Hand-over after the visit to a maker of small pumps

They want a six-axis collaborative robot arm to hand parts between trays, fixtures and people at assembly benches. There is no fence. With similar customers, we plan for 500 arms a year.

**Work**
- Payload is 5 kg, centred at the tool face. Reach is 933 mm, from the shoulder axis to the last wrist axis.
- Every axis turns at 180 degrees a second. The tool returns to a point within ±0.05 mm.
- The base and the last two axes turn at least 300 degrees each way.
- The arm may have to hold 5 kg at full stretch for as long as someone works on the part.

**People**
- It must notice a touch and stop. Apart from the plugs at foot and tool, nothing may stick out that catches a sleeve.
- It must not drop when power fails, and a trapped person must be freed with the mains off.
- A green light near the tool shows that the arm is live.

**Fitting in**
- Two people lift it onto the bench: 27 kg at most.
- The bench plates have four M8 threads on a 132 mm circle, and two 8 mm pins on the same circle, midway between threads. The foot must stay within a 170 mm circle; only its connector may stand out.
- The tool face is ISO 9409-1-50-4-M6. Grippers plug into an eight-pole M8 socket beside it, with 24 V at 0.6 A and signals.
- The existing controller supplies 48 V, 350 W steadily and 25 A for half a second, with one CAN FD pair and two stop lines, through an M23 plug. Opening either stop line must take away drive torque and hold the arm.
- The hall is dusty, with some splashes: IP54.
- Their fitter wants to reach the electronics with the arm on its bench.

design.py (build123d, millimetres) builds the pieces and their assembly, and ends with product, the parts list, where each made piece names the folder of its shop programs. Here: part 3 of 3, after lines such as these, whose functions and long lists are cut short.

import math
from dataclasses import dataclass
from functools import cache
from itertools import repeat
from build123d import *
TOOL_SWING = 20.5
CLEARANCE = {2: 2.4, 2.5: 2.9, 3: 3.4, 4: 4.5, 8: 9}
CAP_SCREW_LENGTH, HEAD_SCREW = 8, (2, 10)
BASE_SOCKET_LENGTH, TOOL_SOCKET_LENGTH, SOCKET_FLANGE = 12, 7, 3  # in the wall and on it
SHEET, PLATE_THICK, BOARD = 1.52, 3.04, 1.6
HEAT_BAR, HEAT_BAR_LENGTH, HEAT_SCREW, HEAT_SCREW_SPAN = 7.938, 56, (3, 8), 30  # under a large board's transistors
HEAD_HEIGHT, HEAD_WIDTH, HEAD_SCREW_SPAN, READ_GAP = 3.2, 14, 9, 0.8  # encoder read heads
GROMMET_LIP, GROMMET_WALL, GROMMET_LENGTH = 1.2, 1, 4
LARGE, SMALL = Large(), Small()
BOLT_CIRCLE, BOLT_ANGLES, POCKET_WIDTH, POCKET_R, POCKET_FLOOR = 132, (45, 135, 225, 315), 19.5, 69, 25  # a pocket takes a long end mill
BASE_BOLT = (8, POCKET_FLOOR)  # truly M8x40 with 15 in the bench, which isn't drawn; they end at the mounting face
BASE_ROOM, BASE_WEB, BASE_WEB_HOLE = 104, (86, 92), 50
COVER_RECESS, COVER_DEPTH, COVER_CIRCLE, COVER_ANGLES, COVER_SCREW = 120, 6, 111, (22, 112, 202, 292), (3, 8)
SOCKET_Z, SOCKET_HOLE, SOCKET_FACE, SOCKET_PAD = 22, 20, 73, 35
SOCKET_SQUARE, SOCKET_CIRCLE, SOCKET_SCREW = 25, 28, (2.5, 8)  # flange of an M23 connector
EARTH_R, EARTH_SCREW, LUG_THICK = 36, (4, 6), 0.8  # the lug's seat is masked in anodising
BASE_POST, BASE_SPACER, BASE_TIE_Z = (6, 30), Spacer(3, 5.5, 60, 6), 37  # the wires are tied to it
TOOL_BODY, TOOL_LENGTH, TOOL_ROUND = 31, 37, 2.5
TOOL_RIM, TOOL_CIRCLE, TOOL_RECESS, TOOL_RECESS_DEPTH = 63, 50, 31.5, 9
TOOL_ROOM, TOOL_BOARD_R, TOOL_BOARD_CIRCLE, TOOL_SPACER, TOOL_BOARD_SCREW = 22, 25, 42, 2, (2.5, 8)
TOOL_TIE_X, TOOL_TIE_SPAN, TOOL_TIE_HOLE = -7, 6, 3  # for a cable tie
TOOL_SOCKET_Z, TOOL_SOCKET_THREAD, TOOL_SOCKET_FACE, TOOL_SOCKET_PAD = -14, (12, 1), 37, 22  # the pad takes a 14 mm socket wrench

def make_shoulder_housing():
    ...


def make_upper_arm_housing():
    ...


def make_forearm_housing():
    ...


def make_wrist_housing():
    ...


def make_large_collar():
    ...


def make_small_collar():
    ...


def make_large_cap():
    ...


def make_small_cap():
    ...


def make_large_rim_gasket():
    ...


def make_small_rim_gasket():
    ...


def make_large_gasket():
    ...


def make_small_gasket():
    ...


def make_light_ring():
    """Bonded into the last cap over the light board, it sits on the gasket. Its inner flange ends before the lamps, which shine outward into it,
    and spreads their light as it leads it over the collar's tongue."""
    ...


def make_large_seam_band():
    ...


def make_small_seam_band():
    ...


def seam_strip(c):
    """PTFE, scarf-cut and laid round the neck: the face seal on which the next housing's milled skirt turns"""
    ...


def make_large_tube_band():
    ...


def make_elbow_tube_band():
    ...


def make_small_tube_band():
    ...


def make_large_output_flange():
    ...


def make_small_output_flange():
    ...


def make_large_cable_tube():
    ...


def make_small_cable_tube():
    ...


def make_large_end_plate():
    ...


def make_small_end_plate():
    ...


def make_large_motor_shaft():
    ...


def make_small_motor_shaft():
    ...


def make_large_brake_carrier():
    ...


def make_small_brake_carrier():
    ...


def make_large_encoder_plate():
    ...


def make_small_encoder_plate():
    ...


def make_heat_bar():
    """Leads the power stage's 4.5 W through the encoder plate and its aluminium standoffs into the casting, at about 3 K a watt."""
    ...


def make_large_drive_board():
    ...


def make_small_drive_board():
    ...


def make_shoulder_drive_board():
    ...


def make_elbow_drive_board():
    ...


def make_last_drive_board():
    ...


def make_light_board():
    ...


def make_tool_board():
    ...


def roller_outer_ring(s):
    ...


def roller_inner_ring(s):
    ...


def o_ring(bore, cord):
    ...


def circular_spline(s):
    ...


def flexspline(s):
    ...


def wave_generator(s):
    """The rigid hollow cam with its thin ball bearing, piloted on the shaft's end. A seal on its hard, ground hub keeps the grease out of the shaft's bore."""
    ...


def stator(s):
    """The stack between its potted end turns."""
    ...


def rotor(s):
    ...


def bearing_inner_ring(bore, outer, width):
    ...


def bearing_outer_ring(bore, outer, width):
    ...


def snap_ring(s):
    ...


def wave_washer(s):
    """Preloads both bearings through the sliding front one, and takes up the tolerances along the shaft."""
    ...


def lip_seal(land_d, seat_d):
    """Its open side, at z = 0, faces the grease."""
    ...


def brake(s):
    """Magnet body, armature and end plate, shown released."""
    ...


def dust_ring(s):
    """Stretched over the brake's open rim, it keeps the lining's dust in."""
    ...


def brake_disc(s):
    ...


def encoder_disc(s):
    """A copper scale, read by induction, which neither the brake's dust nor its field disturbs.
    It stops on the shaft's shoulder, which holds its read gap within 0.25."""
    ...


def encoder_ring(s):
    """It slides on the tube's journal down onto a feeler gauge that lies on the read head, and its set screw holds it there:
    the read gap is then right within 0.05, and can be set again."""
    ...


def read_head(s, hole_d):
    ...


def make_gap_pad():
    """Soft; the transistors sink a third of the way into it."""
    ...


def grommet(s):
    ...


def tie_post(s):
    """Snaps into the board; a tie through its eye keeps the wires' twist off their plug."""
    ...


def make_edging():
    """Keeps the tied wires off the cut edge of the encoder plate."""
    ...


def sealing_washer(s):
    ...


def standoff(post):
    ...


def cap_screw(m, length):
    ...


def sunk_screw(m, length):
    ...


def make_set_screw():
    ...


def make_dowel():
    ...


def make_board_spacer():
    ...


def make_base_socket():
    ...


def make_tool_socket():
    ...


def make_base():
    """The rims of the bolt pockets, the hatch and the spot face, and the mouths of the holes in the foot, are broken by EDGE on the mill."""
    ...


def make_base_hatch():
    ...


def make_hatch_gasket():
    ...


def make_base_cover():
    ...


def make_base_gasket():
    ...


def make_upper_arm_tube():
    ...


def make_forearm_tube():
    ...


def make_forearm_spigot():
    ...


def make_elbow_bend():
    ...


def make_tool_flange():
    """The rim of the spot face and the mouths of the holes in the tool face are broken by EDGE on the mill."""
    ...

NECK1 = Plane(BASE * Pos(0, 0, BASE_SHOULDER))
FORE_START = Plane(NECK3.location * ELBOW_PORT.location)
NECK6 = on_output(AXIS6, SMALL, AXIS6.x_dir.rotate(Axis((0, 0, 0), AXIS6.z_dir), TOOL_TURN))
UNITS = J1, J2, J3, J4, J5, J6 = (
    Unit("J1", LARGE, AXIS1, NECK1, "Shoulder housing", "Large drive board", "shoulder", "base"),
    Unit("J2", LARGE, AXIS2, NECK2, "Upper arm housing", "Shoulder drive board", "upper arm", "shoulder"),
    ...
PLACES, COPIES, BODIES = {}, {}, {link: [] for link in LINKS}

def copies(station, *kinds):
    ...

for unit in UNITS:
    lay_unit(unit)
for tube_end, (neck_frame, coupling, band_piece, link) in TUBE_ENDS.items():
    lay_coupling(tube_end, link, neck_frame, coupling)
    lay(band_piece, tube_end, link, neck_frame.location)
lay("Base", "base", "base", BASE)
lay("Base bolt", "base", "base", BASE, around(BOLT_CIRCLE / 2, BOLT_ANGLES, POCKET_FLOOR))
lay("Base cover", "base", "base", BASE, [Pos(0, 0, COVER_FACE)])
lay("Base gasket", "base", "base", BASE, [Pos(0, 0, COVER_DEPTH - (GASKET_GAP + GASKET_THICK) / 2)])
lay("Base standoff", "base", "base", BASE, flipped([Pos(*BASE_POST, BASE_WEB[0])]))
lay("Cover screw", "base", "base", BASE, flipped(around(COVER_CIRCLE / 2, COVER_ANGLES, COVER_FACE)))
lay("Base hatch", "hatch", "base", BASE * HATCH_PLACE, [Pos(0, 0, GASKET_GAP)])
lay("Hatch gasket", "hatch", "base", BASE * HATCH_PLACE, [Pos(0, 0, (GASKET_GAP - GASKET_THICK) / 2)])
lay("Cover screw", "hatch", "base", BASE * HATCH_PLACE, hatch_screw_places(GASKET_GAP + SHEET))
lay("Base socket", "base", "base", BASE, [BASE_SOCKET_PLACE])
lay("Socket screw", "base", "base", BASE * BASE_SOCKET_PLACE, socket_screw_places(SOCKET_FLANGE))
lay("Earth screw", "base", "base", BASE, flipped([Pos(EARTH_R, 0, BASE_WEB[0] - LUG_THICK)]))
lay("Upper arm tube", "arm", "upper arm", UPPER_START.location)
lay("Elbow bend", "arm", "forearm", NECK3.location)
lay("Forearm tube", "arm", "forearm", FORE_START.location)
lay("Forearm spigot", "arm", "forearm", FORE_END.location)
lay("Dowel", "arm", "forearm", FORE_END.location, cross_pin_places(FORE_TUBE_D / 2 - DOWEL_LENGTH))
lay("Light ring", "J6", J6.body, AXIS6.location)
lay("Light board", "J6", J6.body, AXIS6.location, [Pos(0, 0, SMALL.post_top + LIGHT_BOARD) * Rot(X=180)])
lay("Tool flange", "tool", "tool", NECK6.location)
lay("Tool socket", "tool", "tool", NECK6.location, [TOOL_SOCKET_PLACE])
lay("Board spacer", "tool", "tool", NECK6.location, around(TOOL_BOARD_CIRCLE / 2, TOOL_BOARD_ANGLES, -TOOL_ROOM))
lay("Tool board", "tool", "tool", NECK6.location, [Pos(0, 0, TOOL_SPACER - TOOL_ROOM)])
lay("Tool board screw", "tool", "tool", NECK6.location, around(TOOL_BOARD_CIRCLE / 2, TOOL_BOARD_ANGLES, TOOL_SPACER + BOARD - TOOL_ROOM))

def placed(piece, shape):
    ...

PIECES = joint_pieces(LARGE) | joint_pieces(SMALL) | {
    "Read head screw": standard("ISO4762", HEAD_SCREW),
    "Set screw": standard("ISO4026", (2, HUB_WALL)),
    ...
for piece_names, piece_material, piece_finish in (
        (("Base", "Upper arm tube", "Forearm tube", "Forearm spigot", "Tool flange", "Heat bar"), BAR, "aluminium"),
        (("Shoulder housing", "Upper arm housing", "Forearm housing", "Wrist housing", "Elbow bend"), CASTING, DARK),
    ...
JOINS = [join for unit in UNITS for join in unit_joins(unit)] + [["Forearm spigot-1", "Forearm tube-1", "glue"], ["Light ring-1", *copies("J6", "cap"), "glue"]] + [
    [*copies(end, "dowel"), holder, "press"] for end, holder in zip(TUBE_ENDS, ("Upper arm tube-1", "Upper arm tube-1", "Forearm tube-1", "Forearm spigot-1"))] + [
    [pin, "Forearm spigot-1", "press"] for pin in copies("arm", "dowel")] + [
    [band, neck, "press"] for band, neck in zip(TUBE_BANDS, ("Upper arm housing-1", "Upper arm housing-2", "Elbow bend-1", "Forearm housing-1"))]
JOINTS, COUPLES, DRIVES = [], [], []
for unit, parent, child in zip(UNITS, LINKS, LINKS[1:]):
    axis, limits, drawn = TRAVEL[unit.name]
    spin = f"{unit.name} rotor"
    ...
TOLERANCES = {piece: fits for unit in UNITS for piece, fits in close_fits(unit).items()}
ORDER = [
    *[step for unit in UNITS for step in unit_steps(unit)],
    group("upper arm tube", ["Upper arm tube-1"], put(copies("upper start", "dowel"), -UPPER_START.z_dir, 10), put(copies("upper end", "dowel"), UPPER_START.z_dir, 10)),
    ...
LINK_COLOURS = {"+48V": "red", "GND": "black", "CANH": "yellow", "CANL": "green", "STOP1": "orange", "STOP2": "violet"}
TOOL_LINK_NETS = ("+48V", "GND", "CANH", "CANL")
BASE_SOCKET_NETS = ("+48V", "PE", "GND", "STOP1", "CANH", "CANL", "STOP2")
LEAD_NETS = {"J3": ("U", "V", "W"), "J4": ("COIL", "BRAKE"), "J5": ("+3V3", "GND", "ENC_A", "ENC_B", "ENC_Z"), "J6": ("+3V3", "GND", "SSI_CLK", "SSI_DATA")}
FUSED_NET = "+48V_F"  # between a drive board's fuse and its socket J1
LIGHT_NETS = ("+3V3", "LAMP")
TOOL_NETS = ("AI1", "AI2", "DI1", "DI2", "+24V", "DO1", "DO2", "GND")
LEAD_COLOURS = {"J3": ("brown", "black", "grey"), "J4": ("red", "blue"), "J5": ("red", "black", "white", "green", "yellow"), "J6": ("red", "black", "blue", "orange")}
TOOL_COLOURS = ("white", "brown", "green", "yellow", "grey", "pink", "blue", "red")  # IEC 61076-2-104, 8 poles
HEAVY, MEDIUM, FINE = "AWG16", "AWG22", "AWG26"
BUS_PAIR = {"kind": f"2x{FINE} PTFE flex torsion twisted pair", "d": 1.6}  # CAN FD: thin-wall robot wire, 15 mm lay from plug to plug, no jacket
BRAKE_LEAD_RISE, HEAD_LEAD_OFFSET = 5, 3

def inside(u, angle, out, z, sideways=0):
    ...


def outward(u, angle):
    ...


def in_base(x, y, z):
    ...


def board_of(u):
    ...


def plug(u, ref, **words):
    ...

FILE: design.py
def past_board(u, ref, swerve=0):
    """From a socket over the board's flat and down behind it."""
    s = u.size
    angle, out, sideways = s.sockets[ref]
    lane = s.lane - abs(sideways + swerve) / 10
    crest = s.board_z + BOARD + s.plug_height(ref) + (lane - out) / 2
    return [inside(u, angle, (out + lane) / 2, crest, sideways + swerve / 2), inside(u, angle, lane, s.board_z, sideways + swerve)]


def through_tube(u):
    """Along the axis, from the board to the output flange."""
    return [inside(u, 0, 0, u.size.board_z + BOARD), inside(u, 0, 0, u.size.tube_start - GROMMET_LIP)]


def in_port(u):
    return inside(u, 0, u.size.r - 2, u.size.plate_z / 2, u.size.swerve)


def pin_to_pin(start, end, nets, wires, amps):
    return [[net, f"{start}.{pin}", f"{end}.{pin}", wire, load] for pin, (net, wire, load) in enumerate(zip(nets, wires, amps), 1)]


def unit_leads(u):
    """The leads that motor, brake and read heads come with."""
    s, brake_side, board = u.size, u.size.sockets["J4"][2], board_of(u)
    leads = (  # socket, unit, where its leads leave it, wire, amps
        ("J3", "stator", (s.pilot_d / 2 - 3, s.motor_z + s.stator_length / 2), s.motor_wire, s.motor_amps),
        ("J4", "brake", (math.sqrt(s.brake_d ** 2 / 4 - brake_side ** 2), s.carrier_back + BRAKE_LEAD_RISE, brake_side), FINE, 0.2),
        ("J5", "motor read head", (s.head_end, s.plate_z - HEAD_HEIGHT / 2, -HEAD_LEAD_OFFSET), "AWG28", 0.05),
        ("J6", "output read head", (s.head_end, s.plate_back + HEAD_HEIGHT / 2, HEAD_LEAD_OFFSET), "AWG28", 0.05))
    for (ref, kind, place, wire, amps), length in zip(leads, s.lead_lengths):
        angle, owner = s.sockets[ref][0], copies(u.name, kind)[0]
        lead = {"on": owner, "by": "lead", "at": inside(u, angle, *place), "row": outward(u, angle + 90), "out": u.frame.z_dir if kind == "stator" else outward(u, angle)}
        yield {"name": f"{u.name} {kind} lead", "after": owner if kind == "stator" else board, "ends": {"board": plug(u, ref, after=board), "unit": lead},
               "runs": [["board", length, *past_board(u, ref), "unit"]],
               "wires": pin_to_pin("board", "unit", LEAD_NETS[ref], [f"{wire} PTFE {colour}" for colour in LEAD_COLOURS[ref]], repeat(amps))}


@dataclass
class Side:
    """One side of a link harness: its tie, and for each plug the end, its nets from pin 1 on, and the way from it to the tie."""
    tie: dict
    plugs: list


def link_nets(s, ref):
    pins = dict(zip(s.tube_sockets + s.port_sockets, s.tube_pins + s.port_pins))[ref]
    return [FUSED_NET if (ref, net) == ("J1", "+48V") else net for net in pins]


def tube_side(u, **words):
    """The plugs pass a large joint's tube. A small joint's wires are threaded on the bench, where their plug then gets its housing."""
    s = u.size
    tie = {"tie": copies(u.name, "tie post")[0], "at": inside(u, s.tie_post_angle, s.tie_post_r, s.board_z + BOARD + s.tie_post + s.bundle_d / 2),
           "along": outward(u, s.tie_post_angle), **words}
    return Side(tie, [(plug(u, ref, fitted_in_place=s is SMALL, **words), link_nets(s, ref), [length]) for ref, length in zip(s.tube_sockets, s.arch_lengths)])


def port_side(u, **words):
    s = u.size
    tie = {"tie": copies(u.name, "encoder plate")[0], "at": inside(u, 0, s.lane, s.plate_z + PLATE_THICK / 2), "along": u.frame.y_dir, **words}
    return Side(tie, [(plug(u, ref, **words), link_nets(s, ref), [length, *past_board(u, ref, min(-s.swerve - s.sockets[ref][2], 0))])
                      for ref, length in zip(s.port_sockets, s.tie_lengths)])

def link_harness(name, after, near, far, way, supply, amps, brake_amps=0, cover="white braid"):
    """The supply pair, the twisted bus pair and both stop lines, from one board to the next."""
    ends, runs, pins = {}, [{"via": ["near tie", *way, "far tie"], "cover": cover}], {}
    for label, side in (("near", near), ("far", far)):
        for n, (end, nets, to_tie) in enumerate(side.plugs, 1):
            ends[f"{label}{n}"] = end
            runs.append({"via": [f"{label}{n}", *to_tie, f"{label} tie"], "cover": "twisted"})
            for pin, net in enumerate(nets, 1):
                pins.setdefault(net.replace(FUSED_NET, "+48V"), {})[f"{label}{n}.{pin}"] = net
    loads = {"+48V": (supply, amps), "GND": (supply, amps), "STOP1": (FINE, brake_amps), "STOP2": (FINE, 0.1)}
    wires = [[">".join(dict.fromkeys(pins[net].values())), *pins[net], f"{gauge} PTFE flex {LINK_COLOURS[net]}", load]
             for net, (gauge, load) in loads.items() if len(pins[net]) == 2]
    start, end = (pin.split(".")[0] for pin in pins["CANH"])
    cores = [[net, *(pin.split(".")[1] for pin in pins[net]), LINK_COLOURS[net], 0.05] for net in ("CANH", "CANL")]
    return {"name": name, "after": after, "ends": ends, "holds": {"near tie": near.tie, "far tie": far.tie}, "runs": runs, "wires": wires,
            "cables": [{**BUS_PAIR, "from": start, "to": end, "cores": cores}]}


def base_harness():
    """The socket is soldered on the bench, and the plugs go in through its hole."""
    socket = {"on": "Base socket-1", "by": "solder", "at": in_base(0, SOCKET_FACE - BASE_SOCKET_LENGTH, SOCKET_Z), "out": -NECK1.y_dir, "row": NECK1.x_dir, "pitch": 2.2}
    tie = {"tie": "Base standoff-1", "at": in_base(0, BASE_POST[1], BASE_TIE_Z), "along": (0, 0, 1), "after": "Base standoff-1"}
    harness = link_harness("Base to J1", "Base socket-1", Side(tie, [(socket, BASE_SOCKET_NETS, [39])]), tube_side(J1, after="@J1"),
                           [290, *through_tube(J1)[::-1]], HEAVY, 7.3, 0.8)
    harness["ends"]["earth"] = {"on": "Earth screw-1", "by": "ring M4", "at": in_base(EARTH_R, 0, BASE_WEB[0]), "out": NECK1.y_dir, "row": (0, 0, -1),
                                "after": "Earth screw-1"}
    harness["runs"].append(["near tie", 80, "earth"])
    harness["wires"].append(["PE", f"near1.{BASE_SOCKET_NETS.index('PE') + 1}", "earth.1", f"{HEAVY} PTFE flex green-yellow"])
    return harness


def on_bench(u):
    """The last step of a joint's own assembly: it leaves the bench with its wires through its tube, tested, and is only plugged on the arm."""
    return copies(u.name, "tie post")[0]


def wrist_harness(u, onward, amps, brake_amps):
    return link_harness(f"{u.name} to {onward.name}", on_bench(u), tube_side(u), port_side(onward, after=f"@{onward.name}"),
                        [200, *through_tube(u), in_port(onward)], MEDIUM, amps, brake_amps)


def tool_side():
    tie = {"tie": "Tool board-1", "at": NECK6.from_local_coords((TOOL_TIE_X, 0, TOOL_SPACER + BOARD - TOOL_ROOM + 1.8)), "along": NECK6.x_dir}
    return Side(tie, [({"board": "Tool board-1", "ref": "J1"}, TOOL_LINK_NETS, [5.5])])


def tool_socket_lead():
    """Its plug passes the socket's hole."""
    socket = {"on": "Tool socket-1", "by": "lead", "at": NECK6.from_local_coords((TOOL_SOCKET_FACE - TOOL_SOCKET_LENGTH, 0, TOOL_SOCKET_Z)),
              "out": -NECK6.x_dir, "row": NECK6.y_dir, "pitch": 0.8}
    return {"name": "Tool socket lead", "after": "Tool socket-1", "ends": {"board": {"board": "Tool board-1", "ref": "J2"}, "socket": socket},
            "runs": [["board", 23, "socket"]],
            "wires": pin_to_pin("board", "socket", TOOL_NETS, [f"AWG28 PTFE {colour}" for colour in TOOL_COLOURS], [0.6 if net in ("+24V", "GND") else 0.1 for net in TOOL_NETS])}


# Supply: 48 V, 7.3 A (25 A for half a second) from the controller at the base socket, passed on from board to board with the CAN FD bus and two stop lines.
# A TVS array guards the pair at each socket where it enters or leaves a board.
# STOP1 (48 V, 0.8 A) and STOP2 (48 V, 0.1 A) come from the two channels of the controller's stop circuit, fused there at 1.25 A and 0.25 A.
# In service STOP1 alone feeds the brake coils, and enables each gate supply; STOP2 alone feeds the gate supplies, and holds a second transistor on in each brake circuit.
# So either line, opened, closes all brakes and takes the torque away, without firmware, and the motors cannot feed either.
# At an emergency stop the drives brake for 0.3 s at most, and then both lines open. The 48 V stays on, with the controller's braking resistor on it,
# and keeps encoders and gripper alive. Each board has a 48 V suppressor; one that a blown fuse has cut off shorts its motor from 54 V.
# To free a person, two buttons under each cap, held down together, open that joint's brake alone, from the 48 V, without firmware and with both
# stop lines open, so that no motor can drive; let go, it closes. With the mains off, a 48 V rescue battery on the base socket's supply pins does instead.
# Fuses at J1, the socket for the cable tube: 15 A time-lag, 5 x 20, in J1 (AWG16, 15.6 A; XT30, 15 A and 30 A peak), which runs at 49 % and bears
# 41 A for 0.6 s; none in J2, whose wires are as heavy; 5 A in J3 and 4 A in J4 and J5 (AWG22, 6.6 A; Nano-Fit, 6 A), 1 A in J6 (AWG26; JST GH, 1 A).
# Each brake lead has its own of 0.5 A.
# Each drive board makes 3.3 V 0.6 A (logic, encoders, lamps) from the supply, and 12 V for the gate drivers' 0.05 A from STOP2. It drives its motor on socket J3
# and its brake on J4, and reads the motor encoder on J5 and the output encoder on J6; the last board switches the light ring on J7.
# The tool board's 1 A converter makes a switched 24 V 0.6 A for the tool socket alone; the board has its two protected outputs and four inputs.
# Runs that cross an axis are fine-stranded PTFE wires that lie loose in a PTFE braid, the bus as one twisted pair among them; grommets line both ends of each tube.
# A full turn of J6, on the shortest run, changes the pair's lay by 9 % and its length by 0.3 %, which it is free to do in the braid.
HARNESSES = [
    *[lead for unit in UNITS for lead in unit_leads(unit)],
    base_harness(),
    link_harness("J1 to J2", on_bench(J2), port_side(J1, after="@J2"), tube_side(J2), [240, in_port(J1), *through_tube(J2)[::-1]], HEAVY, 6, 0.65),
    link_harness("Upper arm", on_bench(J2), port_side(J2), port_side(J3, after="@J3"), [385, in_port(J2), in_port(J3)], HEAVY, 4.5, 0.45, "twisted"),
    link_harness("Forearm", on_bench(J4), tube_side(J3, after="@forearm"), port_side(J4), [595, *through_tube(J3), FORE_START.origin, in_port(J4)], MEDIUM, 2.8, 0.25),
    wrist_harness(J4, J5, 2, 0.2),
    wrist_harness(J5, J6, 1.2, 0.1),
    link_harness("J6 to tool", on_bench(J6), tube_side(J6, after="@tool flange"), tool_side(), [162, *through_tube(J6)], FINE, 0.4),
    tool_socket_lead(),
    {"name": "Light lead", "after": copies("J6", "gasket")[0], "ends": {"board": plug(J6, "J7"), "light": {"board": "Light board-1", "ref": "J1"}},
     "runs": [["board", 80, inside(J6, -70, 16, SMALL.post_top), inside(J6, -30, 20, SMALL.post_top + 3), inside(J6, 40, 12, SMALL.post_top + 3), "light"]],
     "wires": pin_to_pin("board", "light", LIGHT_NETS, [f"{FINE} PTFE {colour}" for colour in ("red", "black")], repeat(0.2))},
]

if __name__ == "__main__":
    assembly = Compound(children=[
        *placed("Base", make_base()),  # Base
        *placed("Base cover", make_base_cover()),  # Base cover
        *placed("Base gasket", make_base_gasket()),  # Base gasket
        *placed("Base hatch", make_base_hatch()),  # Base hatch
        *placed("Hatch gasket", make_hatch_gasket()),  # Hatch gasket
        *placed("Base standoff", standoff(BASE_SPACER)),  # Base standoff
        *placed("Shoulder housing", make_shoulder_housing()),  # Shoulder housing
        *placed("Upper arm housing", make_upper_arm_housing()),  # Upper arm housing
        *placed("Forearm housing", make_forearm_housing()),  # Forearm housing
        *placed("Wrist housing", make_wrist_housing()),  # Wrist housing
        *placed("Upper arm tube", make_upper_arm_tube()),  # Upper arm tube
        *placed("Elbow bend", make_elbow_bend()),  # Elbow bend
        *placed("Forearm tube", make_forearm_tube()),  # Forearm tube
        *placed("Forearm spigot", make_forearm_spigot()),  # Forearm spigot
        *placed("Tool flange", make_tool_flange()),  # Tool flange
        *placed("Tool board", make_tool_board()),  # Tool board
        *placed("Light ring", make_light_ring()),  # Light ring
        *placed("Light board", make_light_board()),  # Light board
        *placed("Large tube band", make_large_tube_band()),  # Large tube band
        *placed("Elbow tube band", make_elbow_tube_band()),  # Elbow tube band
        *placed("Small tube band", make_small_tube_band()),  # Small tube band
        *placed("Large collar", make_large_collar()),  # Large collar
        *placed("Large cap", make_large_cap()),  # Large cap
        *placed("Large gasket", make_large_gasket()),  # Large gasket
        *placed("Large rim gasket", make_large_rim_gasket()),  # Large rim gasket
        *placed("Large seam band", make_large_seam_band()),  # Large seam band
        *placed("Large output flange", make_large_output_flange()),  # Large output flange
        *placed("Large cable tube", make_large_cable_tube()),  # Large cable tube
        *placed("Large end plate", make_large_end_plate()),  # Large end plate
        *placed("Large motor shaft", make_large_motor_shaft()),  # Large motor shaft
        *placed("Large brake carrier", make_large_brake_carrier()),  # Large brake carrier
        *placed("Large encoder plate", make_large_encoder_plate()),  # Large encoder plate
        *placed("Large drive board", make_large_drive_board()),  # Large drive board
        *placed("Large flexspline", flexspline(LARGE)),  # Large flexspline
        *placed("Large circular spline", circular_spline(LARGE)),  # Large circular spline
        *placed("Large wave generator", wave_generator(LARGE)),  # Large wave generator
        *placed("Large roller outer ring", roller_outer_ring(LARGE)),  # Large roller outer ring
        *placed("Large roller inner ring", roller_inner_ring(LARGE)),  # Large roller inner ring
        *placed("Large stator", stator(LARGE)),  # Large stator
        *placed("Large rotor", rotor(LARGE)),  # Large rotor
        *placed("Large bearing inner ring", bearing_inner_ring(*LARGE.shaft_bearing)),  # Large bearing inner ring
        *placed("Large bearing outer ring", bearing_outer_ring(*LARGE.shaft_bearing)),  # Large bearing outer ring
        *placed("Large wave washer", wave_washer(LARGE)),  # Large wave washer
        *placed("Large tie post", tie_post(LARGE)),  # Large tie post
        *placed("Large sealing washer", sealing_washer(LARGE)),  # Large sealing washer
        *placed("Large lip seal", lip_seal(LARGE.land_d, LARGE.seal_d)),  # Large lip seal
        *placed("Large cam seal", lip_seal(LARGE.cam_hub_d, LARGE.cam_seal_d)),  # Large cam seal
        *placed("Large brim O-ring", o_ring(*LARGE.brim_o_ring)),  # Large brim O-ring
        *placed("Large spline O-ring", o_ring(*LARGE.spline_o_ring)),  # Large spline O-ring
        *placed("Large snap ring", snap_ring(LARGE)),  # Large snap ring
        *placed("Large brake", brake(LARGE)),  # Large brake
        *placed("Large brake disc", brake_disc(LARGE)),  # Large brake disc
        *placed("Large dust ring", dust_ring(LARGE)),  # Large dust ring
        *placed("Large tube bearing inner ring", bearing_inner_ring(*LARGE.tube_bearing)),  # Large tube bearing inner ring
        *placed("Large tube bearing outer ring", bearing_outer_ring(*LARGE.tube_bearing)),  # Large tube bearing outer ring
        *placed("Large grommet", grommet(LARGE)),  # Large grommet
        *placed("Large encoder disc", encoder_disc(LARGE)),  # Large encoder disc
        *placed("Large encoder ring", encoder_ring(LARGE)),  # Large encoder ring
        *placed("Large motor read head", read_head(LARGE, HEAD_SCREW[0])),  # Large motor read head
        *placed("Large output read head", read_head(LARGE, CLEARANCE[HEAD_SCREW[0]])),  # Large output read head
        *placed("Large seam strip", seam_strip(LARGE.coupling)),  # Large seam strip
        *placed("Large plate standoff", standoff(LARGE.plate_post)),  # Large plate standoff
        *placed("Large board standoff", standoff(LARGE.board_post)),  # Large board standoff
        *placed("Large cap standoff", standoff(LARGE.cap_post)),  # Large cap standoff
        *placed("Large gear screw", cap_screw(*LARGE.gear_screw)),  # Large gear screw
        *placed("Large output screw", cap_screw(*LARGE.output_screw)),  # Large output screw
        *placed("Large cam screw", cap_screw(*LARGE.cam_screw)),  # Large cam screw
        *placed("Large carrier screw", cap_screw(*LARGE.carrier_screw)),  # Large carrier screw
        *placed("Large brake screw", cap_screw(*LARGE.brake_screw)),  # Large brake screw
        *placed("Large plate screw", cap_screw(*LARGE.plate_screw)),  # Large plate screw
        *placed("Large cap screw", cap_screw(LARGE.post_m, CAP_SCREW_LENGTH)),  # Large cap screw
        *placed("Large coupling screw", sunk_screw(*LARGE.coupling.screw)),  # Large coupling screw
        *placed("Small collar", make_small_collar()),  # Small collar
        *placed("Small cap", make_small_cap()),  # Small cap
        *placed("Small gasket", make_small_gasket()),  # Small gasket
        *placed("Small rim gasket", make_small_rim_gasket()),  # Small rim gasket
        *placed("Small seam band", make_small_seam_band()),  # Small seam band
        *placed("Small output flange", make_small_output_flange()),  # Small output flange
        *placed("Small cable tube", make_small_cable_tube()),  # Small cable tube
        *placed("Small end plate", make_small_end_plate()),  # Small end plate
        *placed("Small motor shaft", make_small_motor_shaft()),  # Small motor shaft
        *placed("Small brake carrier", make_small_brake_carrier()),  # Small brake carrier
        *placed("Small encoder plate", make_small_encoder_plate()),  # Small encoder plate
        *placed("Small drive board", make_small_drive_board()),  # Small drive board
        *placed("Small flexspline", flexspline(SMALL)),  # Small flexspline
        *placed("Small circular spline", circular_spline(SMALL)),  # Small circular spline
        *placed("Small wave generator", wave_generator(SMALL)),  # Small wave generator
        *placed("Small roller outer ring", roller_outer_ring(SMALL)),  # Small roller outer ring
        *placed("Small roller inner ring", roller_inner_ring(SMALL)),  # Small roller inner ring
        *placed("Small stator", stator(SMALL)),  # Small stator
        *placed("Small rotor", rotor(SMALL)),  # Small rotor
        *placed("Small bearing inner ring", bearing_inner_ring(*SMALL.shaft_bearing)),  # Small bearing inner ring
        *placed("Small bearing outer ring", bearing_outer_ring(*SMALL.shaft_bearing)),  # Small bearing outer ring
        *placed("Small wave washer", wave_washer(SMALL)),  # Small wave washer
        *placed("Small tie post", tie_post(SMALL)),  # Small tie post
        *placed("Small sealing washer", sealing_washer(SMALL)),  # Small sealing washer
        *placed("Small lip seal", lip_seal(SMALL.land_d, SMALL.seal_d)),  # Small lip seal
        *placed("Small cam seal", lip_seal(SMALL.cam_hub_d, SMALL.cam_seal_d)),  # Small cam seal
        *placed("Small brim O-ring", o_ring(*SMALL.brim_o_ring)),  # Small brim O-ring
        *placed("Small spline O-ring", o_ring(*SMALL.spline_o_ring)),  # Small spline O-ring
        *placed("Small snap ring", snap_ring(SMALL)),  # Small snap ring
        *placed("Small brake", brake(SMALL)),  # Small brake
        *placed("Small brake disc", brake_disc(SMALL)),  # Small brake disc
        *placed("Small dust ring", dust_ring(SMALL)),  # Small dust ring
        *placed("Small tube bearing inner ring", bearing_inner_ring(*SMALL.tube_bearing)),  # Small tube bearing inner ring
        *placed("Small tube bearing outer ring", bearing_outer_ring(*SMALL.tube_bearing)),  # Small tube bearing outer ring
        *placed("Small grommet", grommet(SMALL)),  # Small grommet
        *placed("Small encoder disc", encoder_disc(SMALL)),  # Small encoder disc
        *placed("Small encoder ring", encoder_ring(SMALL)),  # Small encoder ring
        *placed("Small motor read head", read_head(SMALL, HEAD_SCREW[0])),  # Small motor read head
        *placed("Small output read head", read_head(SMALL, CLEARANCE[HEAD_SCREW[0]])),  # Small output read head
        *placed("Small seam strip", seam_strip(SMALL.coupling)),  # Small seam strip
        *placed("Small plate standoff", standoff(SMALL.plate_post)),  # Small plate standoff
        *placed("Small board standoff", standoff(SMALL.board_post)),  # Small board standoff
        *placed("Small cap standoff", standoff(SMALL.cap_post)),  # Small cap standoff
        *placed("Small gear screw", cap_screw(*SMALL.gear_screw)),  # Small gear screw
        *placed("Small output screw", cap_screw(*SMALL.output_screw)),  # Small output screw
        *placed("Small cam screw", cap_screw(*SMALL.cam_screw)),  # Small cam screw
        *placed("Small carrier screw", cap_screw(*SMALL.carrier_screw)),  # Small carrier screw
        *placed("Small brake screw", cap_screw(*SMALL.brake_screw)),  # Small brake screw
        *placed("Small plate screw", cap_screw(*SMALL.plate_screw)),  # Small plate screw
        *placed("Small cap screw", cap_screw(SMALL.post_m, CAP_SCREW_LENGTH)),  # Small cap screw
        *placed("Small coupling screw", sunk_screw(*SMALL.coupling.screw)),  # Small coupling screw
        *placed("Shoulder drive board", make_shoulder_drive_board()),  # Shoulder drive board
        *placed("Elbow drive board", make_elbow_drive_board()),  # Elbow drive board
        *placed("Last drive board", make_last_drive_board()),  # Last drive board
        *placed("Heat bar", make_heat_bar()),  # Heat bar
        *placed("Gap pad", make_gap_pad()),  # Gap pad
        *placed("Heat bar screw", cap_screw(*HEAT_SCREW)),  # Heat bar screw
        *placed("Socket screw", cap_screw(*SOCKET_SCREW)),  # Socket screw
        *placed("Read head screw", cap_screw(*HEAD_SCREW)),  # Read head screw
        *placed("Set screw", make_set_screw()),  # Set screw
        *placed("Edging", make_edging()),  # Edging
        *placed("Dowel", make_dowel()),  # Dowel
        *placed("Base bolt", cap_screw(*BASE_BOLT)),  # Base bolt
        *placed("Cover screw", cap_screw(*COVER_SCREW)),  # Cover screw
        *placed("Earth screw", cap_screw(*EARTH_SCREW)),  # Earth screw
        *placed("Base socket", make_base_socket()),  # Base socket
        *placed("Tool socket", make_tool_socket()),  # Tool socket
        *placed("Board spacer", make_board_spacer()),  # Board spacer
        *placed("Tool board screw", cap_screw(*TOOL_BOARD_SCREW)),  # Tool board screw
    ])
    product = {
        "name": "Six-axis collaborative robot arm, 5 kg",
        "yearly": 500,
        "pieces": PIECES,
        "bodies": BODIES,
        "joins": JOINS,
        "joints": JOINTS,
        "couples": COUPLES,
        "drives": DRIVES,
        "tools": [{"on": "Tool flange-1", "at": NECK6.from_local_coords((0, 0, -TOOL_LENGTH)), "payload_kg": 5}],
        "tolerances": TOLERANCES,
        "order": ORDER,
        "harnesses": HARNESSES,
        "show": [
            {"move": {"J1": -50, "J2": -60, "J3": -5, "J4": 65, "J5": -TOOL_SWING, "J6": 0}, "seconds": 1.2},
            {"move": {"J1": -50, "J2": -80, "J3": -10, "J4": 90, "J5": -TOOL_SWING, "J6": -180}, "seconds": 1.1},
            {"move": {"J1": -50, "J2": -55, "J3": 0, "J4": 55, "J5": -TOOL_SWING, "J6": -180}, "seconds": 0.7},
            {"move": {"J1": 70, "J2": -45, "J3": 25, "J4": 110, "J5": 25, "J6": 190}, "seconds": 2.2},
            {"move": {"J1": 0, "J2": 0, "J3": 0, "J4": 0, "J5": 0, "J6": 0}, "seconds": 1.3},
        ],
        "stands": False,
        "mounted": ["Base-1", *copies("base", "base bolt")],
        "spec": {"grams": 21000, "volts": 48, "watts": 350, "ip": 54, "mates": [["Tool flange-1", f"PCD {TOOL_CIRCLE}"], ["Base-1", f"PCD {BOLT_CIRCLE}"]]},
    }
